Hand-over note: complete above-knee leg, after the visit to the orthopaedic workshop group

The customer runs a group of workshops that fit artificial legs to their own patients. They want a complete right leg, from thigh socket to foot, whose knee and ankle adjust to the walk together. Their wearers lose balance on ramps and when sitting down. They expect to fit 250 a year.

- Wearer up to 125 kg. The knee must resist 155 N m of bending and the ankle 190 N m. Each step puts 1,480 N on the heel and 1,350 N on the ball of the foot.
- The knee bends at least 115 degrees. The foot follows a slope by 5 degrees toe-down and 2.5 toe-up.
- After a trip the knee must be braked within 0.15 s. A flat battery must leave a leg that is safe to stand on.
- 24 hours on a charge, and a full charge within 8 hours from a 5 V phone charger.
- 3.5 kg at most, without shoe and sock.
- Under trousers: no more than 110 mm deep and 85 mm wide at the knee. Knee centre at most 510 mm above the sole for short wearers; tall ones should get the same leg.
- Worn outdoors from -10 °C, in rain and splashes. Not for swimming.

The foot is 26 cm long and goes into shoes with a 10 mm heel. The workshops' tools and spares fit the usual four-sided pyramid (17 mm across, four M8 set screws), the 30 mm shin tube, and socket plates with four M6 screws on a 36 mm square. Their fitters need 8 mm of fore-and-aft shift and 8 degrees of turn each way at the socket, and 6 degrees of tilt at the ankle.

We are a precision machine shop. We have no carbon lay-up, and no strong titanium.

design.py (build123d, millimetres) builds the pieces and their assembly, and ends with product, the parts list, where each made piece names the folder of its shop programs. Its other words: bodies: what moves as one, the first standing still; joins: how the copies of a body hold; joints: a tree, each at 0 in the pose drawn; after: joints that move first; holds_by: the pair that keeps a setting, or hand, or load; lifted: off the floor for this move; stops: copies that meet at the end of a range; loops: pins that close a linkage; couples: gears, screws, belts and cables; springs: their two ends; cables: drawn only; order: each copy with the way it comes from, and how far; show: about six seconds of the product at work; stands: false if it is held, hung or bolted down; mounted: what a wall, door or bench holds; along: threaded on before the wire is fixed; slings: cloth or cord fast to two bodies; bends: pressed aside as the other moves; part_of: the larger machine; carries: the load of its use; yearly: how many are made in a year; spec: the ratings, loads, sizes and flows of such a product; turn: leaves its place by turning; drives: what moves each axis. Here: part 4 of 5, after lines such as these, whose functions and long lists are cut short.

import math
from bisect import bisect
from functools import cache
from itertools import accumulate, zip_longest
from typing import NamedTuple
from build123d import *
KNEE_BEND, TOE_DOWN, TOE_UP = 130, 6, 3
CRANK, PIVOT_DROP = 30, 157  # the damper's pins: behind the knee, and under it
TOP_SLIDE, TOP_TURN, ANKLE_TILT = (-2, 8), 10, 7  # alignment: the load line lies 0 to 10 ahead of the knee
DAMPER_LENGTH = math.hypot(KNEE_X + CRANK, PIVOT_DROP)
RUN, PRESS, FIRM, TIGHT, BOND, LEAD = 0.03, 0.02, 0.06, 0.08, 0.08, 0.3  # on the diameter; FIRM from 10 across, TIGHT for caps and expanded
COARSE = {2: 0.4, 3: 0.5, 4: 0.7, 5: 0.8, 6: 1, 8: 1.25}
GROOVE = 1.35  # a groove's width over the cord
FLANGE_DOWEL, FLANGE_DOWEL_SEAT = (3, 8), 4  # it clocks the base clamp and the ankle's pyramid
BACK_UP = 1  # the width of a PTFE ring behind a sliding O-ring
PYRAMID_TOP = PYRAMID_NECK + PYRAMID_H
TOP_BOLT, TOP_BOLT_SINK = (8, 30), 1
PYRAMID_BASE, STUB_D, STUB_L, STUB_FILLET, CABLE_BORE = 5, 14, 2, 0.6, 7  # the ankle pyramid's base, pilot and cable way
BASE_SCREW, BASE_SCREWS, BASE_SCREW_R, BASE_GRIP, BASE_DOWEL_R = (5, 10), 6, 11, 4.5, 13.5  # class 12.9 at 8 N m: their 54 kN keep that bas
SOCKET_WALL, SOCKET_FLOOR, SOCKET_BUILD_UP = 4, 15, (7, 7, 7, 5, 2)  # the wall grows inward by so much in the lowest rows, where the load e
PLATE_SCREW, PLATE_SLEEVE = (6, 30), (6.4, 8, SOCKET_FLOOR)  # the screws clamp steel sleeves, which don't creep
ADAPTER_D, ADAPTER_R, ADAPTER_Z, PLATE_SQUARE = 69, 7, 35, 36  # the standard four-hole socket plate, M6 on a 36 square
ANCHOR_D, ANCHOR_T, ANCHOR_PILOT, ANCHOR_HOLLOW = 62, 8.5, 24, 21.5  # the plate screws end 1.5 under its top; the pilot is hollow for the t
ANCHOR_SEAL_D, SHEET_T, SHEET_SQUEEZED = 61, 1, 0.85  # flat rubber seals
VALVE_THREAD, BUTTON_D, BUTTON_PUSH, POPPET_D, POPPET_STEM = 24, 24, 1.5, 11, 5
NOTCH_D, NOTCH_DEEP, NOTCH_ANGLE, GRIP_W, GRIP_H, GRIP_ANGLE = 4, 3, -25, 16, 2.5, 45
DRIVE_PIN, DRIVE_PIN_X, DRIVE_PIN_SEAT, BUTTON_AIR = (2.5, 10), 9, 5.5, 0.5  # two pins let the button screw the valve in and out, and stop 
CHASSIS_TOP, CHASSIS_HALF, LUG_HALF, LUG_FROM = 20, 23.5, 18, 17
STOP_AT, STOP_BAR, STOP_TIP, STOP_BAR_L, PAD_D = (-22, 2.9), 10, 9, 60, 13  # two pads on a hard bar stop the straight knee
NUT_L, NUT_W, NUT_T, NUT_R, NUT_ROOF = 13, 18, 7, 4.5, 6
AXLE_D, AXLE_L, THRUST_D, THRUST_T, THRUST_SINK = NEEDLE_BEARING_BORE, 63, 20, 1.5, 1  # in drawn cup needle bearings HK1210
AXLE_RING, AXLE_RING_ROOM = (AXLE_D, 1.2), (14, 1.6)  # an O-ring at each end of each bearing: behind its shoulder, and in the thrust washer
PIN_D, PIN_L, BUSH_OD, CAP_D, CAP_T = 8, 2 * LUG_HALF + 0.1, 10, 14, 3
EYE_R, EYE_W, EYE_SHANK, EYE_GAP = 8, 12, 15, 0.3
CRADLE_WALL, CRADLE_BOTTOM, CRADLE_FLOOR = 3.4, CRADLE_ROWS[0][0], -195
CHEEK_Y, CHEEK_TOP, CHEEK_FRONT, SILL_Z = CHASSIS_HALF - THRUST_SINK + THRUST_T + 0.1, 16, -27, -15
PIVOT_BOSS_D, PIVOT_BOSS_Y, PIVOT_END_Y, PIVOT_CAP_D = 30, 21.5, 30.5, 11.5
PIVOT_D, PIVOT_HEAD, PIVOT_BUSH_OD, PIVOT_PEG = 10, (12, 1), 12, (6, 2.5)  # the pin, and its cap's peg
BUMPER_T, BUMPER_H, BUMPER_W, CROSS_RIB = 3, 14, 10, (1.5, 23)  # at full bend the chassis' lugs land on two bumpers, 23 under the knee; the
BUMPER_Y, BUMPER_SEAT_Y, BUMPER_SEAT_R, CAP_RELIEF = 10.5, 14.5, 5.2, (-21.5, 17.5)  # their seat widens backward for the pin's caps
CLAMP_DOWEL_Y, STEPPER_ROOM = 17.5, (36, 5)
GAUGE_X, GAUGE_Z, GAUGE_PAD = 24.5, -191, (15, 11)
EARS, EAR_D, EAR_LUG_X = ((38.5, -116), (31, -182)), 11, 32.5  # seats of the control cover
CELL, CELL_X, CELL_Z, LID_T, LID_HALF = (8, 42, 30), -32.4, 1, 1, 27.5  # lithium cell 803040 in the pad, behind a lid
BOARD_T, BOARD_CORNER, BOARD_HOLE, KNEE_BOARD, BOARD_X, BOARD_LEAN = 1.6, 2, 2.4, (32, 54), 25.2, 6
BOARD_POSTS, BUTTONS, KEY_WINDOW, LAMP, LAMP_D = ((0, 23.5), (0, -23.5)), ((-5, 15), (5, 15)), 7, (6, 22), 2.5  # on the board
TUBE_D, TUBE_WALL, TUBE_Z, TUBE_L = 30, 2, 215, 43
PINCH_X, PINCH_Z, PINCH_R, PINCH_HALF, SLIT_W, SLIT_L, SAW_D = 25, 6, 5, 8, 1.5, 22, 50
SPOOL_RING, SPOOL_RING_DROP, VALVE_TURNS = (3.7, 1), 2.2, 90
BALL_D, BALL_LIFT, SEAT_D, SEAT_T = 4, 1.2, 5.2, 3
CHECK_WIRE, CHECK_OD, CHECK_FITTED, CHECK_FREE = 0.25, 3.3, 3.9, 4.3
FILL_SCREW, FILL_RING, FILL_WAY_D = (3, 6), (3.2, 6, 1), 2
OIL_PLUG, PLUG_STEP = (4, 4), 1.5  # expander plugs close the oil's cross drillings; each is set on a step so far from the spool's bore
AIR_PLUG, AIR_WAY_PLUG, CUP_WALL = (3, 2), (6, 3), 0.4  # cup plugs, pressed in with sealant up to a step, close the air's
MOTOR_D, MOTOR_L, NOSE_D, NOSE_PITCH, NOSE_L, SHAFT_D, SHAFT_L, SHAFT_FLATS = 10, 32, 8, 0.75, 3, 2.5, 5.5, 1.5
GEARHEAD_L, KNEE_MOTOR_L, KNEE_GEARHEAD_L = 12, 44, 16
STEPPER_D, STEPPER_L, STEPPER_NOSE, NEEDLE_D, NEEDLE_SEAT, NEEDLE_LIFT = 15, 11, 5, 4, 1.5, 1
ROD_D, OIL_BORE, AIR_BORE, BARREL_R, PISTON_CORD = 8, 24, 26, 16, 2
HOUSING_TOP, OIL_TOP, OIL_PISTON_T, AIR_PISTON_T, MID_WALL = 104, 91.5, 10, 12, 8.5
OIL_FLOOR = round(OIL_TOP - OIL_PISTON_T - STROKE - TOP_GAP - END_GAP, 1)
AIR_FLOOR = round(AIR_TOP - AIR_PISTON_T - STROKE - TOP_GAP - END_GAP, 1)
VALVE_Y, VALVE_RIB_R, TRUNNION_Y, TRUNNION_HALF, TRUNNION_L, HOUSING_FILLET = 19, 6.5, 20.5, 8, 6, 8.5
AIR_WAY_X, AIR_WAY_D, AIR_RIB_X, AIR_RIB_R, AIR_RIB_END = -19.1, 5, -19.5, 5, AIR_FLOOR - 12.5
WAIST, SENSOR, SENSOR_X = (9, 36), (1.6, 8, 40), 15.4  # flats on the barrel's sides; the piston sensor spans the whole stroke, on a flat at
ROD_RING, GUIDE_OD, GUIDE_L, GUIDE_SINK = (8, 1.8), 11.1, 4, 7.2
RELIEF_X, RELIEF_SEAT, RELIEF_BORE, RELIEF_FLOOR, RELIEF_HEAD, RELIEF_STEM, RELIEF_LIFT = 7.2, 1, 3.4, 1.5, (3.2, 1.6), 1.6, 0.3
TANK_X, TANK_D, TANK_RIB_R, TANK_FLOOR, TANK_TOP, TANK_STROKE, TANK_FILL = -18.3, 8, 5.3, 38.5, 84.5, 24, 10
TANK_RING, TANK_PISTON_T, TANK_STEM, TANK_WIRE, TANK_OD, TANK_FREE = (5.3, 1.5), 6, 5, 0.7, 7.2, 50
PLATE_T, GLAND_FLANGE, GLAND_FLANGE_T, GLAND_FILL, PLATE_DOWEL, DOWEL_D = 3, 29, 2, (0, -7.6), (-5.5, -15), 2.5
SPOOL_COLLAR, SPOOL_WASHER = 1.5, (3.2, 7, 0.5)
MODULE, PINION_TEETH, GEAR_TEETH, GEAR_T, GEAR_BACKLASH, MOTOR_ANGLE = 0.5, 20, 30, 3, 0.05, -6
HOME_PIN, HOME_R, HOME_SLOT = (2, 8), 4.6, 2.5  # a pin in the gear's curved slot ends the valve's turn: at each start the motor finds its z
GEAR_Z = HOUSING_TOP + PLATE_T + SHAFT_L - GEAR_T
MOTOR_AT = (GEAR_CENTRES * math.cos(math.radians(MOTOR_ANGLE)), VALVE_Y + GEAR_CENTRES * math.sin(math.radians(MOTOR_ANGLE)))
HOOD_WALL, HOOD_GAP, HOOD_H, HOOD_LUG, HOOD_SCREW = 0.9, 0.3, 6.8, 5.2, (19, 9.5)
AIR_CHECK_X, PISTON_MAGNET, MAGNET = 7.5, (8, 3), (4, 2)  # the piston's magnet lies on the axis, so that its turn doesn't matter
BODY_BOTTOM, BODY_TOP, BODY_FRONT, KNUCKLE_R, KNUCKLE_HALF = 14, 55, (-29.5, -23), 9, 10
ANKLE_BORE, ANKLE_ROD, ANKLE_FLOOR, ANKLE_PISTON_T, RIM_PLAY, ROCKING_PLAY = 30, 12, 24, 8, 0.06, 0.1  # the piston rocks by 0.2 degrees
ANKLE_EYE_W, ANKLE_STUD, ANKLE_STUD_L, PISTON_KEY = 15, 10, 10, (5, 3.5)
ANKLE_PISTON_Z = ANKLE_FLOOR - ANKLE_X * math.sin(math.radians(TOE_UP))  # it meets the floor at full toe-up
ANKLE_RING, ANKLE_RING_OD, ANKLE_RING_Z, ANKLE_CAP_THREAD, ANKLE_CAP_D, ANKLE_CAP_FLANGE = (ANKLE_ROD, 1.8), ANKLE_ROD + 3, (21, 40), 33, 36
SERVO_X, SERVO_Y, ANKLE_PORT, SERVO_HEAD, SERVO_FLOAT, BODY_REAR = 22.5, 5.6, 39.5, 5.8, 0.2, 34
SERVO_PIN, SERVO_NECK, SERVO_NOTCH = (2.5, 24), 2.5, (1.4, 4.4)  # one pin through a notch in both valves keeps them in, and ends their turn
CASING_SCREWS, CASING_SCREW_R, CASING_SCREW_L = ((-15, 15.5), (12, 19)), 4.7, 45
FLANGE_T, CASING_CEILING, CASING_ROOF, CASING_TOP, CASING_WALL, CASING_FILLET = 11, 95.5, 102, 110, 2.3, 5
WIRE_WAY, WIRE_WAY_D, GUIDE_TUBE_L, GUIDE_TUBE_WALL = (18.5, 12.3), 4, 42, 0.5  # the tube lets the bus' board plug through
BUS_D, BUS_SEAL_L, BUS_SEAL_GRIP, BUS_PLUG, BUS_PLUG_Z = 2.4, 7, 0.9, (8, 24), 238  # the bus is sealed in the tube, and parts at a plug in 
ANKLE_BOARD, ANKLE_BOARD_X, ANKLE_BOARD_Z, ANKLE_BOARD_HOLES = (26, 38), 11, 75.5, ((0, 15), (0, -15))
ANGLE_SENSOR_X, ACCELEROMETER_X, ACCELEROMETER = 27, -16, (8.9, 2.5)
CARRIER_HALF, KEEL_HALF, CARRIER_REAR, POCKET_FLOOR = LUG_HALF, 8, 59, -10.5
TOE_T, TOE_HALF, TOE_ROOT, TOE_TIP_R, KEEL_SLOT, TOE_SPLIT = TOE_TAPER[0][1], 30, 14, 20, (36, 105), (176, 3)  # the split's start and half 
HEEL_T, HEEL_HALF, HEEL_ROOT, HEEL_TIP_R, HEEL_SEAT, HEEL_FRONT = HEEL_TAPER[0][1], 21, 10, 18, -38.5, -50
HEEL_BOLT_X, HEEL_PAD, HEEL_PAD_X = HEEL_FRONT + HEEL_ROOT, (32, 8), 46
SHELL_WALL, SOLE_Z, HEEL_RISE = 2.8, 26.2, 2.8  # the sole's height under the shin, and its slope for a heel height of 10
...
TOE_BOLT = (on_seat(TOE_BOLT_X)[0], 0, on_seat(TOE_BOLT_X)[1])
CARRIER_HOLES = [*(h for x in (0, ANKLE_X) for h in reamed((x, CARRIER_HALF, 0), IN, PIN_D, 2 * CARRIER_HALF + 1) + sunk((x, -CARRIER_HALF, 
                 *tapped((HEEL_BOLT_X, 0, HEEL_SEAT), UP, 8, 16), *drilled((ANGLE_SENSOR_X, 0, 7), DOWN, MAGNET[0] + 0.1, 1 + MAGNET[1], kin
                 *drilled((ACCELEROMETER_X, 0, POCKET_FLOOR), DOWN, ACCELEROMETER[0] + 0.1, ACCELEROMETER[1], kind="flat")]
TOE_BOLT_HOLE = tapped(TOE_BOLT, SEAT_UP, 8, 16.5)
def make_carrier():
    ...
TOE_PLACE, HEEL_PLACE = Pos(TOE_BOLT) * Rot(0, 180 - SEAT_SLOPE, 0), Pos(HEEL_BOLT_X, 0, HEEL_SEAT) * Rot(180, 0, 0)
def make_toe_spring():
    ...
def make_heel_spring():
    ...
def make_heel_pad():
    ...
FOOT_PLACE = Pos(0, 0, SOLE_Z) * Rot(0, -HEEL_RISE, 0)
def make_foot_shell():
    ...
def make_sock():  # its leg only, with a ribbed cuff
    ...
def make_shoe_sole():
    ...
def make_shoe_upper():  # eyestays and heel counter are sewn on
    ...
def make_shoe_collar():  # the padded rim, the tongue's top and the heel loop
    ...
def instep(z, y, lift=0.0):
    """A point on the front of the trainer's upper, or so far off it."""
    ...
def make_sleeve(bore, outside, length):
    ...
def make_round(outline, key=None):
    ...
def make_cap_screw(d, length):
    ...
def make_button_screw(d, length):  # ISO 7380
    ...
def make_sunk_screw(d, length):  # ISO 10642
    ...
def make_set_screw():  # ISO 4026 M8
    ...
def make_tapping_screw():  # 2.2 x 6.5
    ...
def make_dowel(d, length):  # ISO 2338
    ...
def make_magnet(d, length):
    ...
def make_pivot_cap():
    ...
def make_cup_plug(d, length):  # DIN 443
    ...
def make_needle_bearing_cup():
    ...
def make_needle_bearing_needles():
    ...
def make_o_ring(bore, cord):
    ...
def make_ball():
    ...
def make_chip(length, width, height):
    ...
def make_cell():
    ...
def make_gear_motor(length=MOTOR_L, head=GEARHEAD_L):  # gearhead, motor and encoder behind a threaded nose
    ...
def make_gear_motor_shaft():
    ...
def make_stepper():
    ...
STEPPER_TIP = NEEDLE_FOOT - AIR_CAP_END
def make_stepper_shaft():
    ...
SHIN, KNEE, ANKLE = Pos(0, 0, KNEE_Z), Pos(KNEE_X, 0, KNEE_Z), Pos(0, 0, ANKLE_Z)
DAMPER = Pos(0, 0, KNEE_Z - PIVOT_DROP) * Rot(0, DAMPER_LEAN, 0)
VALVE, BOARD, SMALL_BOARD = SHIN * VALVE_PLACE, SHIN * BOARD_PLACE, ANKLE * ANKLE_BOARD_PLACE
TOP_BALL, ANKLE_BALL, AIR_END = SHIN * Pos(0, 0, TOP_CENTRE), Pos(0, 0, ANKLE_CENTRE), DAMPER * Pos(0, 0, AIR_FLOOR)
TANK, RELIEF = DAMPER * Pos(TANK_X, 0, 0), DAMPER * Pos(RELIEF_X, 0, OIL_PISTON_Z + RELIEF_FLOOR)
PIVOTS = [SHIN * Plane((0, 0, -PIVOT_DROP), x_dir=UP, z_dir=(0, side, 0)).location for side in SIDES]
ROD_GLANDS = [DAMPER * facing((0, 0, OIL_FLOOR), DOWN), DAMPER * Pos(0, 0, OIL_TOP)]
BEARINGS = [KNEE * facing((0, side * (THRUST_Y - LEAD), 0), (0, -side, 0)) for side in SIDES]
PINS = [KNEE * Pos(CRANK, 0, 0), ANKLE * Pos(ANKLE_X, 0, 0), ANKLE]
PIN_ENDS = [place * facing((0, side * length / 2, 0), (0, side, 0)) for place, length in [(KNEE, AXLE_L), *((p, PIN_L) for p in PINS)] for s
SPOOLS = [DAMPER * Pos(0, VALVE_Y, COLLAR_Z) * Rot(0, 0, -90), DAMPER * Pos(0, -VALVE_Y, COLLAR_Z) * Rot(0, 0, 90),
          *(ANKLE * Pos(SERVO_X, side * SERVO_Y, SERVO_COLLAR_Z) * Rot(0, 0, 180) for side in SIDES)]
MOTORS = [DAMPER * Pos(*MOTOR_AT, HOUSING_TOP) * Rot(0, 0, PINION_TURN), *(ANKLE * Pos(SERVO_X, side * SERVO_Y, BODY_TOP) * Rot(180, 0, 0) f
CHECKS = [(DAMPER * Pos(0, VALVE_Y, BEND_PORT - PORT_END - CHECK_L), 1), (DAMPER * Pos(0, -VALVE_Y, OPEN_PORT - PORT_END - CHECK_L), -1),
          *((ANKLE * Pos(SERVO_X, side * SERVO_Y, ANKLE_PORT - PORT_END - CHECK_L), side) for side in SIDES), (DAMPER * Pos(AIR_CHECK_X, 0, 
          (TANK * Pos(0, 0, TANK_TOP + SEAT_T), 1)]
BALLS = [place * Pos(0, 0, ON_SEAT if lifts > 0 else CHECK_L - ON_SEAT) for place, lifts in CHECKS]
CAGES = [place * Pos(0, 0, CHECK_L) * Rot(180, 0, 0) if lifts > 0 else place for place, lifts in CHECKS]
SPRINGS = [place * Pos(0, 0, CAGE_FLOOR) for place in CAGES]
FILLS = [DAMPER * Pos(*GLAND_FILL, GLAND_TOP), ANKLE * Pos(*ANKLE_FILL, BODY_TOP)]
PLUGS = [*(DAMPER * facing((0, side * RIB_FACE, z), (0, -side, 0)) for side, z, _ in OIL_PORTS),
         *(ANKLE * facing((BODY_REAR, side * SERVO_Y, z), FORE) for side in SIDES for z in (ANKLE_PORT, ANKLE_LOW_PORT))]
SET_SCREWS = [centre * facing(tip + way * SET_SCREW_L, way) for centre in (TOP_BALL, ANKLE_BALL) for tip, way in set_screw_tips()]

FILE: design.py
FLANGE_DOWELS = [*(SHIN * Pos(0, side * CLAMP_DOWEL_Y, CRADLE_BOTTOM) for side in SIDES), ANKLE * Pos(BASE_DOWEL_R, 0, NECK_TOP)]
GAUGE, GRIP, GUIDE_TOP = (0.4, 8, 5), VALVE * Rot(0, 0, GRIP_ANGLE), CASING_TOP + PYRAMID_TOP
TOE_SCREW = ANKLE * facing(Vector(TOE_BOLT) - Vector(SEAT_UP) * TOE_T, -Vector(SEAT_UP))

if __name__ == "__main__":
    pin, pin_cap, cap_screw, set_screw, stop_pad, pivot_pin, pivot_cap = make_pin(), make_pin_cap(), make_sunk_screw(4, 10), make_set_screw(), make_stop_pad(), make_pivot_pin(), make_pivot_cap()
    plate_screw, plate_sleeve, casing_screw, cover_screw, board_screw = make_cap_screw(*PLATE_SCREW), make_sleeve(*PLATE_SLEEVE), make_cap_screw(4, CASING_SCREW_L), make_sunk_screw(3, 8), make_tapping_screw()
    cup, needles, thrust_washer, guide_bush = make_needle_bearing_cup(), make_needle_bearing_needles(), make_sleeve(AXLE_RING_ROOM[0], THRUST_D, THRUST_T), make_guide_bush()
    pivot_bush, ankle_bush, pivot_insert, bumper = make_sleeve(PIVOT_D, PIVOT_BUSH_OD, TRUNNION_L), make_sleeve(PIN_D, BUSH_OD, KNUCKLE_HALF), make_pivot_insert(), make_bend_bumper()
    axle_ring, tank_ring, rod_back_up, air_plug, base_screw = make_o_ring(*AXLE_RING), make_o_ring(*TANK_RING), make_sleeve(ROD_D, GUIDE_OD - 0.1, BACK_UP), make_cup_plug(*AIR_PLUG), make_cap_screw(*BASE_SCREW)
    drive_pin, flange_dowel, home_pin = (make_dowel(*size) for size in (DRIVE_PIN, FLANGE_DOWEL, HOME_PIN))
    oil_ring, air_ring, ankle_ring, rod_ring, ankle_rod_ring, spool_ring = (make_o_ring(*size) for size in ((20, 2), (22, 2), (26, 2), ROD_RING, ANKLE_RING, SPOOL_RING))
    seat_ring, ball, check_spring, plug = make_seat_ring(), make_ball(), make_check_spring(), make_round(bar(OIL_PLUG[0] + TIGHT, 0, OIL_PLUG[1], 0, 0.1))
    cage, spool_washer, fill_ring, fill_screw = make_ball_cage(), make_sleeve(*SPOOL_WASHER), make_sleeve(*FILL_RING), make_button_screw(*FILL_SCREW)
    gear_motor, motor_shaft, ankle_valve, gauge = make_gear_motor(), make_gear_motor_shaft(), make_ankle_valve(), make_chip(*GAUGE)
    assembly = Compound(children=[
        SHIN * make_socket(),  # Socket-1
        SHIN * Pos(0, 0, SOCKET_Z + SOCKET_FLOOR) * make_socket_anchor(),  # Socket anchor-1
        SHIN * Pos(0, 0, SOCKET_Z + SOCKET_FLOOR + ANCHOR_T) * make_anchor_seal(),  # Anchor seal-1
        TOP_BALL * make_socket_adapter(),  # Socket adapter-1
        *[SHIN * facing((x, y, ADAPTER_Z + 2), DOWN) * plate_screw for x, y in PLATE_HOLES],  # Plate screw
        *[SHIN * Pos(x, y, SOCKET_Z) * plate_sleeve for x, y in PLATE_HOLES],  # Plate sleeve
        VALVE * make_valve_seat(),  # Valve seat-1
        VALVE * Pos(0, 0, BODY_Z - SHEET_SQUEEZED) * make_valve_gasket(),  # Valve gasket-1
        GRIP * make_valve_body(),  # Valve body-1
        *[GRIP * Pos(side * DRIVE_PIN_X, 0, VALVE_TOP - DRIVE_PIN_SEAT) * drive_pin for side in SIDES],  # Drive pin
        VALVE * make_valve_poppet(),  # Valve poppet-1
        VALVE * Pos(0, 0, BODY_Z - SHEET_SQUEEZED) * make_sleeve(POPPET_STEM, POPPET_D + 1, SHEET_T),  # Poppet washer-1
        VALVE * Pos(0, 0, VALVE_FLOOR) * make_button_spring(),  # Button spring-1
        GRIP * make_valve_button(),  # Valve button-1
        *[place * set_screw for place in SET_SCREWS],  # Set screw
        SHIN * Pos(0, 0, CHASSIS_TOP) * make_top_pyramid(),  # Top pyramid-1
        SHIN * Pos(0, 0, CHASSIS_TOP + PYRAMID_TOP - TOP_BOLT_SINK) * make_cap_screw(*TOP_BOLT),  # Top bolt-1
        SHIN * Pos(0, 0, CHASSIS_TOP - NUT_ROOF - NUT_T) * make_slide_nut(),  # Slide nut-1
        KNEE * make_chassis(),  # Chassis-1
        *[place * cup for place in BEARINGS],  # Bearing cup
        *[place * needles for place in BEARINGS],  # Bearing needles
        *[KNEE * facing((0, side * (THRUST_Y + 0.05), 0), (0, side, 0)) * thrust_washer for side in SIDES],  # Thrust washer
        *[KNEE * facing((0, side * y, 0), OUT) * axle_ring for y in (CUP_SHOULDER - AXLE_RING_ROOM[1] / 2, THRUST_Y + THRUST_T / 2) for side in SIDES],  # Axle seal
        KNEE * Rot(90, 0, 0) * make_knee_axle(),  # Knee axle-1
        *[place * Rot(90, 0, 0) * pin for place in PINS],  # Pin
        *[place * pin_cap for place in PIN_ENDS],  # Pin cap
        *[place * Pos(0, 0, CAP_T - 0.07) * cap_screw for place in PIN_ENDS],  # Cap screw
        SHIN * make_cradle(),  # Cradle-1
        SHIN * facing((STOP_X, STOP_BAR_L / 2, STOP_AT[1]), IN) * make_stop_bar(),  # Stop bar-1
        *[SHIN * facing((STOP_X, side * PAD_L / 2, STOP_AT[1]), OUT) * stop_pad for side in SIDES],  # Stop pad
        *[SHIN * Pos(BUMPER_X, side * BUMPER_Y + BUMPER_W / 2, BUMPER_Z) * Rot(90, 0, 0) * bumper for side in SIDES],  # Bend bumper
        *[place * pivot_insert for place in PIVOTS],  # Pivot insert
        *[place * pivot_pin for place in PIVOTS],  # Pivot pin
        *[SHIN * facing((0, side * PIVOT_END_Y, -PIVOT_DROP), (0, side, 0)) * pivot_cap for side in SIDES],  # Pivot cap
        *[SHIN * Pos(side * (GAUGE_X - GAUGE[0] / 2), 0, GAUGE_Z) * gauge for side in SIDES],  # Strain gauge
        SHIN * make_knee_pad(),  # Knee pad-1
        SHIN * Pos(CELL_X, 0, CELL_Z) * make_cell(),  # Battery-1
        SHIN * make_cell_lid(),  # Cell lid-1
        SHIN * make_inner_guard(),  # Inner guard-1
        SHIN * make_outer_guard(),  # Outer guard-1
        SHIN * make_control_cover(),  # Control cover-1
        SHIN * KEY_SKIN_PLACE * make_key_skin(),  # Key skin-1
        SHIN * BUNG_PLACE * make_port_bung(),  # Port bung-1
        *[SHIN * facing((x, 0, z), BACK) * cover_screw for x, (_, z) in zip(EAR_SCREW_X, EARS)],  # Cover screw
        BOARD * make_knee_board(),  # Knee board-1
        *[BOARD * facing((x, y, 0), DOWN) * board_screw for x, y in BOARD_POSTS],  # Board screw
        DAMPER * make_damper_housing(),  # Damper housing-1
        *[DAMPER * facing((0, side * TRUNNION_Y, 0), (0, -side, 0)) * pivot_bush for side in SIDES],  # Pivot bush
        DAMPER * make_damper_rod(),  # Damper rod-1
        DAMPER * make_tail_rod(),  # Tail rod-1
        DAMPER * Pos(0, 0, OIL_PISTON_Z) * make_oil_piston(),  # Oil piston-1
        DAMPER * Pos(0, 0, OIL_PISTON_Z + PISTON_WEB) * make_piston_washer(),  # Piston washer-1
        DAMPER * Pos(0, 0, OIL_PISTON_Z + OIL_RING_Z + GROOVE * PISTON_CORD / 2) * make_sleeve(20.6, OIL_BORE - RUN, BACK_UP),  # Piston back-up ring-1
        RELIEF * make_relief_poppet(),  # Relief poppet-1
        RELIEF * Pos(0, 0, RELIEF_HEAD[1]) * make_relief_spring(),  # Relief spring-1
        TANK * Pos(0, 0, TANK_FLOOR) * make_tank_spring(),  # Tank spring-1
        TANK * Pos(0, 0, TANK_PISTON_Z) * make_tank_piston(),  # Tank piston-1
        TANK * Pos(0, 0, TANK_TOP) * make_tank_plug(),  # Tank plug-1
        *[TANK * Pos(0, 0, z) * tank_ring for z in (TANK_PISTON_Z + TANK_PISTON_T / 2, TANK_TOP + TANK_RING_Z)],  # Tank seal
        DAMPER * Pos(0, 0, AIR_PISTON_Z) * make_air_piston(),  # Air piston-1
        DAMPER * Pos(0, 0, AIR_PISTON_Z + (AIR_PISTON_T + GROOVE * PISTON_CORD) / 2) * make_sleeve(22.6, AIR_BORE - RUN, BACK_UP),  # Air back-up ring-1
        DAMPER * Pos(0, 0, DAMPER_LENGTH) * make_knee_rod_eye(),  # Knee rod eye-1
        PINS[0] * facing((0, -EYE_W / 2, 0), OUT) * make_sleeve(PIN_D, BUSH_OD, EYE_W),  # Eye bush-1
        DAMPER * make_gland(),  # Gland-1
        *[DAMPER * Pos(0, 0, z) * guide_bush for z in (OIL_FLOOR - GUIDE_L, OIL_TOP)],  # Guide bush
        *[place * Pos(0, 0, (GUIDE_L + GUIDE_SINK - BACK_UP) / 2) * rod_ring for place in ROD_GLANDS],  # Rod seal
        *[place * Pos(0, 0, GUIDE_SINK - BACK_UP) * rod_back_up for place in ROD_GLANDS],  # Rod back-up ring
        *[DAMPER * Pos(0, 0, z) * oil_ring for z in (OIL_PISTON_Z + OIL_RING_Z, GLAND_RING_Z)],  # Oil seal
        *[DAMPER * Pos(0, 0, z) * air_ring for z in (AIR_PISTON_Z + AIR_PISTON_T / 2, *(AIR_FLOOR + z for z in AIR_CAP_RINGS))],  # Air seal
        AIR_END * make_air_cap(),  # Air cap-1
        AIR_END * make_air_needle(),  # Air needle-1
        AIR_END * Pos(0, 0, NEEDLE_RING_Z) * make_o_ring(2.3, 1),  # Needle seal-1
        AIR_END * Pos(0, 0, AIR_CAP_END) * make_stepper(),  # Stepper-1
        AIR_END * Pos(0, 0, AIR_CAP_END) * make_stepper_shaft(),  # Stepper shaft-1
        DAMPER * Pos(AIR_WAY_X, 0, AIR_RIB_END) * make_cup_plug(*AIR_WAY_PLUG),  # Air way plug-1
        *[DAMPER * facing((AIR_FACE, 0, z), BACK) * air_plug for z in AIR_PORTS],  # Air port plug
        DAMPER * Pos(SENSOR_X + SENSOR[0] / 2, 0, SENSOR_Z) * make_chip(*SENSOR),  # Piston sensor-1
        DAMPER * Pos(0, 0, AIR_PISTON_Z) * make_magnet(*PISTON_MAGNET),  # Piston magnet-1
        SPOOLS[0] * make_bending_valve(),  # Bending valve-1
        SPOOLS[1] * make_straightening_valve(),  # Straightening valve-1
        *[place * ankle_valve for place in SPOOLS[2:]],  # Ankle valve
        *[place * Pos(0, 0, -SPOOL_RING_DROP) * spool_ring for place in SPOOLS],  # Valve seal
        *[place * Pos(0, 0, -SEAT_T) * seat_ring for place, _ in CHECKS],  # Seat ring
        *[place * ball for place in BALLS],  # Check ball
        *[place * check_spring for place in SPRINGS],  # Check spring
        *[place * cage for place in CAGES],  # Ball cage
        *[place * Pos(0, 0, head - 0.05) * spool_washer for place, head in zip(SPOOLS, (SPOOL_COLLAR, SPOOL_COLLAR, SERVO_HEAD, SERVO_HEAD))],  # Valve washer
        *[place * plug for place in PLUGS],  # Port plug
        *[place * fill_ring for place in FILLS],  # Fill ring
        *[place * Pos(0, 0, FILL_RING[2]) * fill_screw for place in FILLS],  # Fill screw
        DAMPER * Pos(0, 0, HOUSING_TOP) * make_top_plate(),  # Top plate-1
        DAMPER * Pos(*PLATE_DOWEL, HOUSING_TOP - 5) * make_dowel(DOWEL_D, 8),  # Plate dowel-1
        *[DAMPER * Pos(*at, HOUSING_TOP) * home_pin for at in HOME_PLACES],  # Home pin
        MOTORS[0] * make_gear_motor(KNEE_MOTOR_L, KNEE_GEARHEAD_L),  # Knee motor-1
        MOTORS[0] * motor_shaft,  # Knee motor shaft-1
        *[place * gear_motor for place in MOTORS[1:]],  # Valve motor
        *[place * motor_shaft for place in MOTORS[1:]],  # Valve motor shaft
        DAMPER * Pos(*MOTOR_AT, GEAR_Z) * Rot(0, 0, PINION_TURN) * make_pinion(),  # Pinion-1
        SPOOLS[0] * Pos(0, 0, GEAR_SEAT) * make_valve_gear(),  # Valve gear-1
        SPOOLS[1] * Pos(0, 0, GEAR_SEAT) * make_valve_lever(),  # Valve lever-1
        DAMPER * Pos(0, 0, PLATE_TOP) * make_gear_hood(),  # Gear hood-1
        DAMPER * Pos(*HOOD_SCREW, PLATE_TOP + HOOD_LUG) * make_cap_screw(2, 8),  # Hood screw-1
        SHIN * Pos(0, 0, CLAMP_Z) * make_base_clamp(),  # Base clamp-1
        SHIN * Pos(0, 0, CLAMP_Z + CLAMP_LEDGE) * make_clamp_screw(),  # Clamp screw-1
        *[place * Pos(0, 0, -FLANGE_DOWEL_SEAT) * flange_dowel for place in FLANGE_DOWELS],  # Flange dowel
        SHIN * facing((PINCH_X, -PINCH_HALF, CLAMP_Z + PINCH_Z), IN) * make_cap_screw(5, 16),  # Pinch bolt-1
        Pos(0, 0, TUBE_Z) * make_shin_tube(),  # Shin tube-1
        ANKLE_BALL * make_receiver(),  # Receiver-1
        ANKLE * make_ankle_cover(),  # Ankle cover-1
        ANKLE * Pos(0, 0, CASING_TOP) * make_ankle_pyramid(),  # Ankle pyramid-1
        *[ANKLE * facing((x, y, NECK_TOP - BASE_GRIP), DOWN) * base_screw for x, y in BASE_PLACES],  # Pyramid screw
        ANKLE * Pos(0, 0, GUIDE_TOP - GUIDE_TUBE_L) * make_guide_tube(),  # Guide tube-1
        ANKLE * Pos(0, 0, GUIDE_TOP - BUS_SEAL_L) * make_sleeve(BUS_D, CABLE_BORE - 2 * GUIDE_TUBE_WALL + BUS_SEAL_GRIP, BUS_SEAL_L),  # Bus seal-1
        Pos(0, 0, BUS_PLUG_Z) * make_round(bar(BUS_PLUG[0], 0, BUS_PLUG[1], 1.5, 1.5)),  # Bus plug-1
        ANKLE * make_ankle_casing(),  # Ankle casing-1

        *[ANKLE * facing((x, y, BODY_BOTTOM + 4), DOWN) * casing_screw for x, y in SCREW_PLACES],  # Casing screw
        ANKLE * make_board_holder(),  # Board holder-1
        SMALL_BOARD * make_ankle_board(),  # Ankle board-1
        *[SMALL_BOARD * Pos(x, y, BOARD_T) * board_screw for x, y in ANKLE_BOARD_HOLES],  # Board screw
        ANKLE * make_ankle_body(),  # Ankle body-1
        ANKLE * facing(SERVO_PIN_AT, IN) * Pos(0, 0, -SERVO_PIN[1] / 2) * make_dowel(*SERVO_PIN),  # Servo pin-1
        *[PINS[1] * facing((0, 0, 0), (0, side, 0)) * ankle_bush for side in SIDES],  # Ankle bush
        ANKLE * make_ankle_cap(),  # Ankle cap-1
        ANKLE * make_ankle_piston(),  # Ankle piston-1
        ANKLE * make_ankle_rod_eye(),  # Ankle rod eye-1
        ANKLE * facing((0, -ANKLE_EYE_W / 2, 0), OUT) * make_sleeve(PIN_D, BUSH_OD, ANKLE_EYE_W),  # Ankle eye bush-1
        *[ANKLE * Pos(0, 0, z) * ankle_ring for z in (ANKLE_PISTON_Z + ANKLE_PISTON_T / 2, ANKLE_CAP_RING_Z)],  # Ankle seal
        *[ANKLE * Pos(0, 0, z) * ankle_rod_ring for z in ANKLE_RING_Z],  # Ankle rod seal
        ANKLE * Pos(ANGLE_SENSOR_X, 0, BODY_BOTTOM) * make_round(bar(6.9, 0, 2, 0, 0)),  # Angle sensor-1
        ANKLE * Pos(ANGLE_SENSOR_X, 0, 6 - MAGNET[1]) * make_magnet(*MAGNET),  # Magnet-1
        ANKLE * Pos(ACCELEROMETER_X, 0, POCKET_FLOOR) * make_round(bar(ACCELEROMETER[0], -ACCELEROMETER[1], 0, 0, 0)),  # Accelerometer-1
        ANKLE * make_carrier(),  # Carrier-1
        ANKLE * TOE_PLACE * make_toe_spring(),  # Toe spring-1
        TOE_SCREW * make_sleeve(8.4, 16, 1.6),  # Toe washer-1
        TOE_SCREW * Pos(0, 0, 1.6) * make_cap_screw(8, 20),  # Toe bolt-1
        ANKLE * HEEL_PLACE * make_heel_spring(),  # Heel spring-1
        ANKLE * HEEL_PLACE * Pos(0, 0, HEEL_T) * make_button_screw(8, 20),  # Heel bolt-1
        FOOT_PLACE * Pos(HEEL_PAD_X, 0, SHELL_WALL) * make_heel_pad(),  # Heel pad-1
        FOOT_PLACE * make_foot_shell(),  # Foot shell-1
        make_sock(),  # Sock-1
        make_shoe_sole(),  # Shoe sole-1
        FOOT_PLACE * make_shoe_upper(),  # Shoe upper-1
        FOOT_PLACE * make_shoe_collar(),  # Shoe collar-1
    ])


def point(place, *local):
    return [round(v, 3) for v in (place * Pos(*local or (0, 0, 0))).position]


def way(place, local=UP):
    return [round(v, 6) for v in (place * Pos(local)).position - place.position]


def copies(name, *numbers):
    return [f"{name}-{n}" for n in numbers]


def ones(*names):
    return [f"{name}-1" for name in names]


def threads_of(*sources):
    """The planned threads of turned shapes and lists of holes."""
    found = []
    for source in sources:
        holes = source.holes if isinstance(source, Turned) else source
        found += [{"male": True, "d": d, "pitch": pitch, "from": [0, 0, z0], "to": [0, 0, z1]} for d, pitch, z0, z1 in getattr(source, "threads", [])]
        found += [{"male": False, "d": h.d, "pitch": h.pitch, "from": list(h.at), "to": list(Vector(h.at) + Vector(h.along) * h.depth)} for h in holes if h.kind == "tap"]
    return found


def made(name, material, finish, *sources, **more):
    return {name: {"folder": name.lower().replace(" ", "_"), "material": material, "finish": finish, **({"threads": found} if (found := threads_of(*sources)) else {}), **more}}


def bought(name, material=None, finish=None, grams=None, **more):
    return {"bought": name, **{key: value for key, value in (("material", material), ("finish", finish), ("grams", grams)) if value}, **more}


def put(names, place=None, local=UP, travel=40, **more):
    names = [names] if isinstance(names, str) else names
    return {"put": names, **({"from": way(place, local), "travel": travel} if place is not None else {}), **more}


def ringed(name):
    return put(name, in_place="opened")


def group(name, *steps):
    return {"group": name, "steps": list(steps)}


def lead(d, *stops, finish="black rubber"):
    return {"d": d, "finish": finish, "through": [[on, point(place, *at), way(place, tuple(Vector(heading).normalized()))] for on, place, at, heading in stops]}


def lace(*stops):
    return lead(LACE_D, *(("foot", FOOT_PLACE, at, heading) for at, heading in stops), finish="white fabric")


KNOT = instep(LACE_ROWS[-1], 0, 7)
ALLOY, STAINLESS, HARD_STAINLESS, STEEL, WORLD = "aluminium 7075-T6", "stainless steel 303", "stainless steel 420", "alloy steel 42CrMo4", Pos(0, 0, 0)
BLACK, MATTE, GRAPHITE = "#17171a anodised aluminium", "#161618 plastic", "#2b2927 paint"
GEAR_MOTOR, STEPPER, TRAINER = "planetary gear motor 10 mm, 256:1, 3.7 V 0.3 A, 0.1 N m, with encoder", "captive linear stepper 15 mm, 3.7 V 0.2 A, 10 N", "trainer, size 8"
KNEE_MOTOR = "planetary gear motor 10 mm, 64:1, 3.7 V 0.75 A, 0.1 N m at 150 rpm, with encoder"
NEEDLE_BEARING, BUSH = "drawn cup needle bearing HK1210, 12 x 16 x 10", ("steel strip with bronze and PTFE lining", "bronze")
NOSE_THREAD = lambda length: [{"male": True, "d": NOSE_D, "pitch": NOSE_PITCH, "from": [0, 0, 0], "to": [0, 0, length]}]
CHECK_NAMES = ("bending check", "straightening check", "toe-up check", "toe-down check", "air check", "tank check")
CHECK_HOSTS = ("damper", "damper", "ankle", "ankle", "rod", "damper")
CHECK_SEATS = ("Seat ring-1", "Straightening valve-1", "Seat ring-3", "Ankle valve-2", "Air piston-1", "Seat ring-6")
PYRAMID_SCREWS = copies("Pyramid screw", *range(1, BASE_SCREWS + 1))
SERVOS = (("toe-up valve", 1), ("toe-down valve", 2))
KNEE_PLUGS = {"battery": (-11.5, 15), "piston sensor": (-12, 5), "ankle": (-12, -3.5), "valve motor": (12, 8), "stepper": (12.3, -1.9), "gauges": (12, -11.5)}  # upright on the board's back, within its outline
LEAD_RUN_Z = SILL_Z - CROSS_RIB[1] - 1.5  # the cell's leads run back under the bumpers' rib, above all that swings with the damper, and come down where the cradle is widest
ANKLE_PLUGS = {"bus": (0, -5), "toe-up": (-7.5, 5.5), "toe-down": (7.5, 5.5), "sensors": (-8, -12.5)}


def knee_plug(name, rising, lane, shift=0.0, high=5.5):
    """A lead's last stops: it runs past its plug, up or down, and comes back in a bight, whose slack lets the board be plugged outside its window."""
    x, y = KNEE_PLUGS[name]
    side, y = math.copysign(1, x), y + shift
    stops = [((side * (lane - 2), y + rising * 10, 0), (0, rising, 0)), ((side * lane, y + rising * 17, -6.5), DOWN),
             ((side * (lane - 2), y + rising * 7, -12.5), (-0.5 * side, -rising, 0)), ((x, y, -high), UP)]
    return [("shin", BOARD, *stop) for stop in stops]


def bus_coil(low, radii=(4.5, 7, 7.2, 7.2, 7.2, 7, 4.5), pitch=6):
    """Slack in the shin, by quarter turns: the foot comes off far enough to part the plug, and the casing far enough to reach the board."""
    grow = [(b - a) / math.pi for a, b in zip((-2, *radii), (*radii[1:], -2))]
    return [("shin", Pos(0, 0, low + pitch * k / 4) * Rot(0, 0, 90 * k + 90), (r, 0, 0), (out, r, pitch / 6 + abs(out))) for k, (r, out) in enumerate(zip(radii, grow))]


def ankle_plug(name, shift=0.0):
    x, y = ANKLE_PLUGS[name]
    return ("ankle", SMALL_BOARD, (x + shift, y, BOARD_T + 4), DOWN)


def check_stack(k, place):
    return [put(f"{name}-{k}", place, UP, 45) for name in ("Seat ring", *("Check ball", "Check spring", "Ball cage")[::CHECKS[k - 1][1]])]


def capped(*numbers):
    return [put(f"{name}-{n}", PIN_ENDS[n - 1], UP, 15) for n in numbers for name in ("Pin cap", "Cap screw")]


product = {
    "name": "Above-knee prosthetic limb with linked hydraulic knee and ankle",
    "yearly": 250,
    "pieces": {
        **made("Socket", "PA12", "#0c0c0e gloss paint"), **made("Socket anchor", ALLOY, "aluminium", ANCHOR_HOLES), **made("Socket adapter", ALLOY, BLACK, SET_SCREW_HOLES),
        **made("Anchor seal", "rubber NBR", "black rubber"), **made("Valve gasket", "silicone", "white rubber"), **made("Key skin", "rubber EPDM", "clear"), **made("Port bung", "rubber EPDM", "black rubber"),
        **made("Valve seat", "aluminium 6061-T6", "aluminium", VALVE_SEAT), **made("Valve body", "acetal (POM)", "white plastic", VALVE_BODY),
        **made("Valve poppet", STAINLESS, "stainless steel", POPPET), **made("Valve button", "acetal (POM)", "white plastic", BUTTON), **made("Button spring", "stainless steel 304", "stainless steel"),
        **made("Top pyramid", HARD_STAINLESS, "stainless steel"), **made("Slide nut", STEEL, "zinc steel", NUT_HOLES), **made("Chassis", ALLOY, BLACK),
        **made("Knee axle", "case-hardening steel 16MnCr5", "bright steel", AXLE), **made("Pin", STEEL, "bright steel", PIN), **made("Pin cap", STAINLESS, "stainless steel"),
        **made("Cradle", "aluminium A356", GRAPHITE, CRADLE_HOLES), **made("Stop bar", STEEL, "bright steel"), **made("Stop pad", "TPU", "black rubber"), **made("Pivot pin", STEEL, "bright steel", PIVOT),
        **made("Pivot insert", ALLOY, GRAPHITE), **made("Bend bumper", "TPU", "black rubber"), **made("Clamp screw", ALLOY, BLACK, HOLLOW_SCREW),
        **made("Knee pad", "PA12", MATTE), **made("Cell lid", "PA12", MATTE), **made("Inner guard", "PA12", MATTE), **made("Outer guard", "PA12", MATTE), **made("Control cover", "PA12", MATTE), **made("Knee board", "FR4", "green"),
        **made("Damper housing", ALLOY, BLACK, HOUSING_HOLES), **made("Damper rod", STEEL, "chrome", DAMPER_ROD), **made("Tail rod", STEEL, "chrome", TAIL_ROD),
        **made("Oil piston", ALLOY, "aluminium"), **made("Piston washer", STEEL, "bright steel"), **made("Air piston", ALLOY, "aluminium", AIR_PISTON),
        **made("Relief poppet", STAINLESS, "stainless steel"), **made("Relief spring", "spring steel", "bright steel"),
        **made("Tank piston", "acetal (POM)", "white plastic"), **made("Tank spring", "stainless steel 304", "stainless steel"), **made("Tank plug", ALLOY, "aluminium"),
        **made("Guide bush", "phosphor bronze", "bronze"), **made("Knee rod eye", ALLOY, BLACK, EYE_HOLES),
        **made("Gland", ALLOY, BLACK, GLAND, GLAND_HOLES), **made("Air cap", ALLOY, BLACK, AIR_CAP), **made("Air needle", STAINLESS, "stainless steel", NEEDLE),
        **made("Bending valve", STAINLESS, "stainless steel"), **made("Straightening valve", STAINLESS, "stainless steel"), **made("Ankle valve", STAINLESS, "stainless steel"),
        **made("Seat ring", STAINLESS, "stainless steel"), **made("Ball cage", STAINLESS, "stainless steel"), **made("Check spring", "stainless steel 304", "stainless steel"), **made("Top plate", ALLOY, BLACK, TOP_PLATE_HOLES),
        **made("Pinion", STAINLESS, "stainless steel"), **made("Valve gear", "brass C360", "brass"), **made("Valve lever", ALLOY, BLACK), **made("Gear hood", "PA12", MATTE),
        **made("Base clamp", ALLOY, BLACK, PINCH_HOLES), **made("Shin tube", "aluminium 6061-T6", BLACK), **made("Receiver", HARD_STAINLESS, "blackened steel", SET_SCREW_HOLES),
        **made("Ankle cover", "rubber EPDM", "#151513 rubber"), **made("Ankle pyramid", HARD_STAINLESS, "stainless steel", BASE_HOLES), **made("Guide tube", "aluminium 6061-T6", "aluminium"),
        **made("Ankle casing", ALLOY, BLACK, CASING_HOLES), **made("Board holder", "PA12", "white plastic"), **made("Ankle board", "FR4", "green"),
        **made("Ankle body", ALLOY, BLACK, BODY_HOLES), **made("Ankle cap", ALLOY, BLACK, ANKLE_CAP, ANKLE_CAP_HOLES), **made("Ankle piston", HARD_STAINLESS, "stainless steel", ANKLE_PISTON),
        **made("Ankle rod eye", HARD_STAINLESS, "stainless steel", ANKLE_EYE_ROD), **made("Carrier", ALLOY, BLACK, CARRIER_HOLES, TOE_BOLT_HOLE),
        **made("Toe spring", STEEL, "zinc steel"), **made("Heel spring", STEEL, "zinc steel"), **made("Heel pad", "foam", "black rubber"), **made("Foot shell", "TPU", "#d9b296 plastic"),
        "Plate screw": bought("ISO4762 M6x30", finish="blackened steel"), "Set screw": bought("ISO4026 M8x12", finish="blackened steel"), "Top bolt": bought("ISO4762 M8x30"),
        "Cap screw": bought("ISO10642 M4x10", finish="blackened steel"), "Cover screw": bought("ISO10642 M3x8", finish="blackened steel"), "Board screw": bought("TAPPING 2.2x6.5"), "Hood screw": bought("ISO4762 M2x8"),
        "Pyramid screw": bought("ISO4762 M5x10"), "Pinch bolt": bought("ISO4762 M5x16", finish="blackened steel"), "Casing screw": bought(f"ISO4762 M4x{CASING_SCREW_L}"), "Toe bolt": bought("ISO4762 M8x20"), "Toe washer": bought("ISO7089 M8"),
        "Heel bolt": bought("ISO7380 M8x20"), "Fill screw": bought("ISO7380 M3x6"), "Plate dowel": bought(f"ISO2338 {DOWEL_D}x8"), "Check ball": bought("BALL 4"), "Magnet": bought("MAGNET 4x2"),
        "Piston magnet": bought("MAGNET 8x3"), "Drive pin": bought("ISO2338 2.5x10"), "Flange dowel": bought("ISO2338 3x8"), "Home pin": bought("ISO2338 2x8"), "Servo pin": bought("ISO2338 2.5x24"),
        "Plate sleeve": bought("compression limiter for M6, 6.4 x 8 x 15", "steel", "zinc steel", 2.1), "Ankle eye bush": bought("wrapped composite bush 8 x 10 x 15", *BUSH, 3.1),
        "Bus seal": bought("cable grommet for a 6 bore and a 2.4 cable", "silicone", "black rubber", 0.2), "Bus plug": bought("sealed in-line plug and socket, 4 poles, 2 A, keyed", "PA6", "black plastic", 3),
        # Rings that slide with the knee are of 80 Shore, greased, and backed by PTFE on both pistons and the rod; those of tank and needle are of 70, the others of 90
        "Oil seal": bought("ORING 20x2", "rubber NBR"), "Air seal": bought("ORING 22x2", "rubber NBR"), "Ankle seal": bought("ORING 26x2", "rubber NBR"), "Rod seal": bought("ORING 8x1.8", "rubber NBR"),
        "Ankle rod seal": bought("ORING 12x1.8", "rubber NBR"), "Valve seal": bought("ORING 3.7x1", "rubber NBR"), "Needle seal": bought("ORING 2.3x1", "rubber NBR"),
        "Axle seal": bought("ORING 12x1.2", "rubber NBR"), "Tank seal": bought("ORING 5.3x1.5", "rubber NBR"),
        "Rod back-up ring": bought("back-up ring 8 x 11 x 1", "ptfe", "white plastic", 0.1), "Piston back-up ring": bought("back-up ring 20.6 x 24 x 1, scarf-cut", "ptfe", "white plastic", 0.25, flexible=True),
        "Air back-up ring": bought("back-up ring 22.6 x 26 x 1, scarf-cut", "ptfe", "white plastic", 0.28, flexible=True),
        "Poppet washer": bought("flat sealing washer 5 x 12 x 1", "rubber NBR", "black rubber", 0.1),
        "Bearing cup": bought(NEEDLE_BEARING, "case-hardened sheet steel", "bright steel", 2.53), "Bearing needles": bought(NEEDLE_BEARING, "bearing steel 100Cr6 needles in a steel cage", "bright steel", 2.07),
        "Thrust washer": bought("polymer thrust washer 14 x 20 x 1.5", "PA6-GF30", "dark grey plastic", 0.35), "Eye bush": bought("wrapped composite bush 8 x 10 x 12", *BUSH, 2.5),
        "Pivot bush": bought("wrapped composite bush 10 x 12 x 6", *BUSH, 1.6), "Ankle bush": bought("wrapped composite bush 8 x 10 x 10", *BUSH, 2.1),
        "Valve washer": bought("ptfe washer M3, 3.2 x 7 x 0.5", "ptfe", "white plastic", 0.03), "Fill ring": bought("flat sealing ring 3.2 x 6 x 1, copper, for M3", "copper", "copper", 0.2),
        "Port plug": bought("expander sealing plug 4 x 4", STAINLESS, "stainless steel", 0.35),
        "Air way plug": bought("cup plug DIN 443, 6 x 3", "stainless steel 304", "stainless steel", 0.25), "Air port plug": bought("cup plug DIN 443, 3 x 2", "stainless steel 304", "stainless steel", 0.06),
        "Pivot cap": bought("cover cap 11.5, for a hole of 6", "LDPE", "#232221 plastic", 0.2),
        "Valve motor": bought(GEAR_MOTOR, "steel", "stainless steel", 13, threads=NOSE_THREAD(NOSE_L)), "Valve motor shaft": bought(GEAR_MOTOR, "steel", "bright steel", 0.4),
        "Knee motor": bought(KNEE_MOTOR, "steel", "stainless steel", 20, threads=NOSE_THREAD(NOSE_L)), "Knee motor shaft": bought(KNEE_MOTOR, "steel", "bright steel", 0.4),
        "Stepper": bought(STEPPER, "steel", "zinc steel", 11, threads=NOSE_THREAD(STEPPER_NOSE)),
        "Stepper shaft": bought(STEPPER, "steel", "bright steel", 0.8, threads=threads_of(tapped((0, 0, STEPPER_TIP), DOWN, 2, 4))),
        # The cell's thermistor works on its own protection board, so that it has two leads only
        "Battery": bought("lithium pouch cell 803040, 3.7 V, 1 Ah, with protection and thermistor", "cell in aluminium foil", "aluminium", 20),
        "Strain gauge": bought("foil strain gauge 350 ohm", "polyimide", "#c8862a plastic", 0.05), "Piston sensor": bought("magnetoresistive linear position sensor 3.3 V, potted", "epoxy", "black plastic", 0.7),
        "Angle sensor": bought("linear Hall sensor 3.3 V, potted", "epoxy", "black plastic", 0.2), "Accelerometer": bought("two-axis accelerometer 3.3 V, potted", "epoxy", "black plastic", 0.3),
        "Sock": bought("cotton sock", "fabric", "white fabric", 20, prop=True), "Shoe sole": bought(TRAINER, "foam", "#ececee rubber", 170, prop=True),
        "Shoe upper": bought(TRAINER, "fabric", "#f2f2f4 fabric", 140, prop=True), "Shoe collar": bought(TRAINER, "foam", "#2a3140 fabric", 20, prop=True),
    },

    "bodies": {
        "thigh": ones("Socket", "Socket anchor", "Anchor seal", "Socket adapter", "Top pyramid", "Valve seat", "Valve gasket", "Valve body", "Button spring") + copies("Drive pin", 1, 2)
        + [c for name in ("Plate screw", "Plate sleeve", "Set screw") for c in copies(name, 1, 2, 3, 4)],
        "button": ones("Valve button", "Valve poppet", "Poppet washer"),
        "slider": ones("Top bolt", "Slide nut"),
        "chassis": ones("Chassis", "Pin") + copies("Bearing cup", 1, 2) + copies("Bearing needles", 1, 2) + copies("Thrust washer", 1, 2) + copies("Axle seal", 1, 2, 3, 4) + copies("Pin cap", 3, 4) + copies("Cap screw", 3, 4),
        "shin": ones("Cradle", "Knee axle", "Stop bar", "Knee pad", "Battery", "Cell lid", "Inner guard", "Outer guard", "Control cover", "Key skin", "Port bung", "Knee board")
        + ones("Base clamp", "Clamp screw", "Pinch bolt", "Shin tube", "Receiver", "Bus plug")
        + [c for name in ("Pin cap", "Cap screw", "Stop pad", "Bend bumper", "Pivot insert", "Pivot pin", "Pivot cap", "Flange dowel", "Strain gauge", "Cover screw", "Board screw") for c in copies(name, 1, 2)],
        "damper": ones("Damper housing", "Gland", "Air cap", "Stepper", "Air way plug", "Piston sensor", "Top plate", "Plate dowel", "Knee motor", "Gear hood", "Hood screw", "Fill ring", "Fill screw", "Tank plug", "Tank spring")
        + [c for name in ("Pivot bush", "Guide bush", "Rod seal", "Rod back-up ring", "Air port plug", "Valve washer", "Home pin") for c in copies(name, 1, 2)]
        + [c for name in ("Seat ring", "Check spring", "Ball cage") for c in copies(name, 1, 2, 6)] + ["Oil seal-2", "Tank seal-2"] + copies("Air seal", 2, 3) + copies("Port plug", 1, 2, 3, 4),
        "rod": ones("Damper rod", "Tail rod", "Oil piston", "Piston washer", "Piston back-up ring", "Relief spring", "Air piston", "Air back-up ring", "Knee rod eye", "Eye bush", "Oil seal", "Air seal", "Piston magnet")
        + ["Seat ring-5", "Check spring-5", "Ball cage-5"],
        "relief valve": ones("Relief poppet"), "tank": ones("Tank piston", "Tank seal"),
        "bending valve": ones("Bending valve", "Valve seal", "Valve gear"), "pinion": ones("Pinion", "Knee motor shaft"),
        "straightening valve": ["Straightening valve-1", "Valve seal-2", "Valve lever-1"], "needle": ones("Air needle", "Needle seal", "Stepper shaft"),
        **{f"set screw {k}": [f"Set screw-{k + 4}"] for k in range(1, 5)},
        "ankle": ones("Ankle body", "Ankle cap", "Ankle casing", "Ankle pyramid", "Guide tube", "Bus seal", "Ankle cover", "Board holder", "Ankle board", "Angle sensor", "Servo pin") + ["Ankle seal-2", "Fill ring-2", "Fill screw-2"]
        + copies("Casing screw", 1, 2, 3, 4) + copies("Ankle bush", 1, 2) + copies("Ankle rod seal", 1, 2) + copies("Valve motor", 1, 2) + copies("Port plug", 5, 6, 7, 8) + PYRAMID_SCREWS + ["Flange dowel-3"]
        + [c for name in ("Seat ring", "Check spring", "Ball cage", "Valve washer", "Board screw") for c in copies(name, 3, 4)],
        **{name: [f"Ankle valve-{k}", f"Valve seal-{k + 2}", f"Valve motor shaft-{k}"] for name, k in SERVOS},
        **{name: [f"Check ball-{k}"] for k, name in enumerate(CHECK_NAMES, 1)},
        "ankle piston": ones("Ankle piston", "Ankle rod eye", "Ankle seal", "Ankle eye bush"),
        "foot": ones("Carrier", "Toe spring", "Toe bolt", "Toe washer", "Heel spring", "Heel bolt", "Heel pad", "Accelerometer", "Magnet", "Foot shell", "Sock", "Shoe sole", "Shoe upper", "Shoe collar")
        + copies("Pin", 2, 3) + copies("Pin cap", 5, 6, 7, 8) + copies("Cap screw", 5, 6, 7, 8),
    },
    "joins": [
        # Epoxy, but the guards lie on tape, and the key skin and the board holder on silicone, which both peel off for service
        *([a, b, "glue"] for a, b in [ones("Socket anchor", "Socket"), ones("Anchor seal", "Socket anchor"), ones("Guide tube", "Ankle pyramid"), ones("Piston magnet", "Air piston"), ones("Valve seat", "Socket"),
                                      ones("Receiver", "Shin tube"), ones("Inner guard", "Cradle"), ones("Outer guard", "Cradle"), ones("Key skin", "Control cover"), ones("Heel pad", "Heel spring"), ("Valve lever-1", "Straightening valve-1"),
                                      ones("Pinion", "Knee motor shaft"), ones("Piston sensor", "Damper housing"), ones("Magnet", "Carrier"), ones("Accelerometer", "Carrier"), ones("Angle sensor", "Ankle body"),
                                      *((c, "Cradle-1") for c in copies("Strain gauge", 1, 2) + copies("Bend bumper", 1, 2)), *((c, "Chassis-1") for c in copies("Thrust washer", 1, 2)),
                                      *((c, "Board holder-1") for c in copies("Valve motor", 1, 2))]),
        *([a, b, "press"] for a, b in [ones("Stop bar", "Cradle"), ones("Eye bush", "Knee rod eye"), ones("Ankle eye bush", "Ankle rod eye"), ones("Guide bush", "Damper housing"), ("Guide bush-2", "Gland-1"),
                                       ones("Air way plug", "Damper housing"), ones("Plate dowel", "Damper housing"), ("Seat ring-6", "Tank plug-1"), ("Seat ring-5", "Air piston-1"), ones("Ankle cover", "Ankle pyramid"),
                                       ones("Port bung", "Control cover"), ones("Bus seal", "Guide tube"), ones("Servo pin", "Ankle body"), ("Flange dowel-3", "Ankle casing-1"), *((c, "Base clamp-1") for c in copies("Flange dowel", 1, 2)),
                                       *((c, "Valve body-1") for c in copies("Drive pin", 1, 2)), *((c, "Top plate-1") for c in copies("Home pin", 1, 2)),
                                       *((f"{name}-{k}", host) for k in (1, 2) for name, host in (("Bearing cup", "Chassis-1"), ("Pivot bush", "Damper housing-1"), ("Ankle bush", "Ankle body-1"), ("Stop pad", "Stop bar-1"),
                                                                                                  ("Air port plug", "Damper housing-1"), ("Pivot insert", "Cradle-1"), ("Pivot pin", f"Pivot insert-{k}"), ("Pivot cap", f"Pivot pin-{k}"))),
                                       *((c, "Damper housing-1") for c in copies("Seat ring", 1, 2) + copies("Port plug", 1, 2, 3, 4)), *((c, "Ankle body-1") for c in copies("Seat ring", 3, 4) + copies("Port plug", 5, 6, 7, 8))]),
        # Threads that turn or shake are set in thread lock, which also seals those of the plate screws
        *([a, b, "glue"] for a, b in [ones("Knee rod eye", "Damper rod"), ones("Tail rod", "Damper rod"), ones("Air piston", "Tail rod"), ones("Ankle rod eye", "Ankle piston"),
                                      ones("Air needle", "Stepper shaft"), ones("Stepper", "Air cap"), ones("Knee motor", "Top plate"), ones("Toe bolt", "Carrier"), ones("Heel bolt", "Carrier"),
                                      ones("Top bolt", "Slide nut"), ones("Clamp screw", "Cradle"), *((c, "Ankle pyramid-1") for c in PYRAMID_SCREWS), *((c, "Socket anchor-1") for c in copies("Plate screw", 1, 2, 3, 4)),
                                      *((f"Cap screw-{k}", f"Pin-{(k - 1) // 2}" if k > 2 else "Knee axle-1") for k in range(1, 9))]),
        ["Knee pad-1", "Cradle-1", "snap"], ["Base clamp-1", "Shin tube-1", "clamp"],
    ],
    "joints": [
        {"name": "top turn", "type": "hinge", "on": "thigh", "moves": "slider", "at": point(SHIN), "axis": UP, "range": [-TOP_TURN, TOP_TURN], "holds_by": ones("Top pyramid", "Chassis")},
        {"name": "top slide", "type": "slide", "on": "slider", "moves": "chassis", "at": point(SHIN, 0, 0, CHASSIS_TOP), "axis": BACK, "range": TOP_SLIDE, "holds_by": ones("Slide nut", "Chassis")},
        {"name": "knee", "type": "hinge", "on": "chassis", "moves": "shin", "at": point(KNEE), "axis": IN, "range": [0, KNEE_BEND], "holds_by": "load", "lifted": True},
        {"name": "damper swing", "type": "hinge", "on": "shin", "moves": "damper", "at": point(DAMPER), "axis": OUT},
        {"name": "damper stroke", "type": "slide", "on": "damper", "moves": "rod", "at": point(DAMPER, 0, 0, OIL_TOP), "axis": way(DAMPER)},
        {"name": "bending valve", "type": "hinge", "on": "damper", "moves": "bending valve", "at": point(SPOOLS[0]), "axis": way(DAMPER), "range": [0, VALVE_TURNS]},
        {"name": "pinion", "type": "hinge", "on": "damper", "moves": "pinion", "at": point(MOTORS[0]), "axis": way(DAMPER)},
        {"name": "straightening valve", "type": "hinge", "on": "damper", "moves": "straightening valve", "at": point(SPOOLS[1]), "axis": way(DAMPER), "range": [0, VALVE_TURNS], "holds_by": ["Valve seal-2", "Damper housing-1"]},
        {"name": "air needle", "type": "slide", "on": "damper", "moves": "needle", "at": point(AIR_END, 0, 0, NEEDLE_RING_Z), "axis": way(DAMPER), "range": [-NEEDLE_LIFT, NEEDLE_LIFT]},
        *({"name": f"set screw {k}", "type": "screw", "on": "shin", "moves": f"set screw {k}", "at": point(place), "axis": way(place), "pitch": COARSE[8], "range": [0, 1080]} for k, place in enumerate(SET_SCREWS[4:], 1)),
        {"name": "ankle alignment", "type": "ball", "on": "shin", "moves": "ankle", "at": point(ANKLE_BALL), "axis": UP, "range": {"tilt": [-ANKLE_TILT, ANKLE_TILT], "lean": [-ANKLE_TILT, ANKLE_TILT], "turn": [0, 0]},
         "after": {f"set screw {k}": 1080 for k in range(1, 5)}, "holds_by": ["Set screw-5", "Ankle pyramid-1"], "lifted": True},
        {"name": "ankle", "type": "hinge", "on": "ankle", "moves": "foot", "at": point(PINS[1]), "axis": OUT, "range": [-TOE_DOWN, TOE_UP], "holds_by": "load", "lifted": True},
        {"name": "piston rock", "type": "hinge", "on": "foot", "moves": "ankle piston", "at": point(PINS[2]), "axis": OUT},
        *({"name": name, "type": "hinge", "on": "ankle", "moves": name, "at": point(SPOOLS[k + 1]), "axis": UP, "range": [0, VALVE_TURNS]} for name, k in SERVOS),
        *({"name": name, "type": "slide", "on": host, "moves": name, "at": point(at), "axis": way(at, (0, 0, lifts)), "range": [0, BALL_LIFT], "holds_by": "load"}
          for name, host, at, (_, lifts) in zip(CHECK_NAMES, CHECK_HOSTS, BALLS, CHECKS)),
        {"name": "relief valve", "type": "slide", "on": "rod", "moves": "relief valve", "at": point(RELIEF), "axis": way(DAMPER), "range": [0, RELIEF_LIFT], "holds_by": "load"},
        {"name": "tank", "type": "slide", "on": "damper", "moves": "tank", "at": point(TANK, 0, 0, TANK_PISTON_Z), "axis": way(DAMPER), "range": [TANK_FILL - TANK_STROKE, TANK_FILL], "holds_by": "load"},
        {"name": "button", "type": "slide", "on": "thigh", "moves": "button", "at": point(VALVE), "axis": way(VALVE, DOWN), "range": [0, BUTTON_PUSH]},
    ],
    "stops": [{"joint": "knee", "at": 0, "between": ones("Chassis", "Stop pad")}, {"joint": "knee", "at": KNEE_BEND, "between": ones("Chassis", "Bend bumper")}]
    + [{"joint": "top slide", "at": at, "between": ones("Slide nut", "Chassis")} for at in TOP_SLIDE]
    + [{"joint": "top turn", "at": side * TOP_TURN, "between": ones("Top pyramid", "Chassis")} for side in SIDES]
    + [{"joint": name, "at": at, "between": pair} for name, pair in (("bending valve", ones("Valve gear", "Home pin")), ("straightening valve", ["Valve lever-1", "Home pin-2"])) for at in (0, VALVE_TURNS)]
    + [{"joint": name, "at": at, "between": [f"Ankle valve-{k}", "Servo pin-1"]} for name, k in SERVOS for at in (0, VALVE_TURNS)]
    + [{"joint": "ankle", "at": TOE_UP, "between": ones("Ankle piston", "Ankle body")}, {"joint": "ankle", "at": -TOE_DOWN, "between": ones("Ankle piston", "Ankle cap")},
       {"joint": "air needle", "at": NEEDLE_LIFT, "between": ones("Air needle", "Air cap")},
       {"joint": "relief valve", "at": 0, "between": ones("Relief poppet", "Oil piston")}, {"joint": "relief valve", "at": RELIEF_LIFT, "between": ones("Relief poppet", "Piston washer")},
       {"joint": "tank", "at": TANK_FILL - TANK_STROKE, "between": ones("Tank piston", "Damper housing")}, {"joint": "tank", "at": TANK_FILL, "between": ones("Tank piston", "Tank plug")},
       {"joint": "button", "at": 0, "between": ones("Poppet washer", "Valve body")}, {"joint": "button", "at": BUTTON_PUSH, "between": ones("Valve button", "Drive pin")}]
    + [{"joint": name, "at": at, "between": [f"Check ball-{k}", stop]} for k, (name, seat) in enumerate(zip(CHECK_NAMES, CHECK_SEATS), 1) for at, stop in ((0, seat), (BALL_LIFT, f"Ball cage-{k}"))],
    "loops": [{"between": ["rod", "chassis"], "at": point(PINS[0]), "axis": OUT},
              {"between": ["ankle", "ankle piston"], "type": "slot", "along": UP, "at": point(ANKLE, 0, 0, ANKLE_PISTON_Z + ANKLE_PISTON_T / 2), "axis": OUT}],
    "couples": [{"follows": "pinion", "drive": "bending valve", "ratio": -GEAR_TEETH / PINION_TEETH, "between": ones("Pinion", "Valve gear")}],
    "springs": [{"copy": "Button spring-1", "from": ["thigh", point(VALVE, 0, 0, VALVE_FLOOR)], "to": ["button", point(VALVE, 0, 0, BUTTON_Z)]},
                {"copy": "Relief spring-1", "from": ["rod", point(RELIEF, 0, 0, PISTON_WEB - RELIEF_FLOOR)], "to": ["relief valve", point(RELIEF, 0, 0, RELIEF_HEAD[1])]},
                {"copy": "Tank spring-1", "from": ["damper", point(TANK, 0, 0, TANK_FLOOR)], "to": ["tank", point(TANK, 0, 0, TANK_PISTON_Z)]},
                *({"copy": f"Check spring-{k}", "from": [host, point(at)], "to": [name, point(at, 0, 0, CHECK_FITTED)]} for k, (name, host, at) in enumerate(zip(CHECK_NAMES, CHECK_HOSTS, SPRINGS), 1))],
    "bends": [ones("Ankle cover", "Receiver")],
    "slings": [["Sock-1", "foot", "ankle"]],
    # The wearer moves knee and ankle; the four motors only set valves. The bending valve has a check valve of its own, so it shuts to stance
    # resistance, in 0.1 s, as soon as the shin starts to swing forward: a trip finds the knee braked. The ankle's valves come to each setting from the open side.
    "drives": [{"joint": "bending valve", "by": ones("Knee motor", "Knee motor shaft"), "rated": 0.14, "peak": 0.2, "speed": 600},
               {"joint": "air needle", "by": ones("Stepper", "Stepper shaft"), "rated": 10, "peak": 12, "speed": 10},
               *({"joint": name, "by": [f"Valve motor-{k}", f"Valve motor shaft-{k}"], "rated": 0.1, "peak": 0.15, "speed": 300} for name, k in SERVOS)],
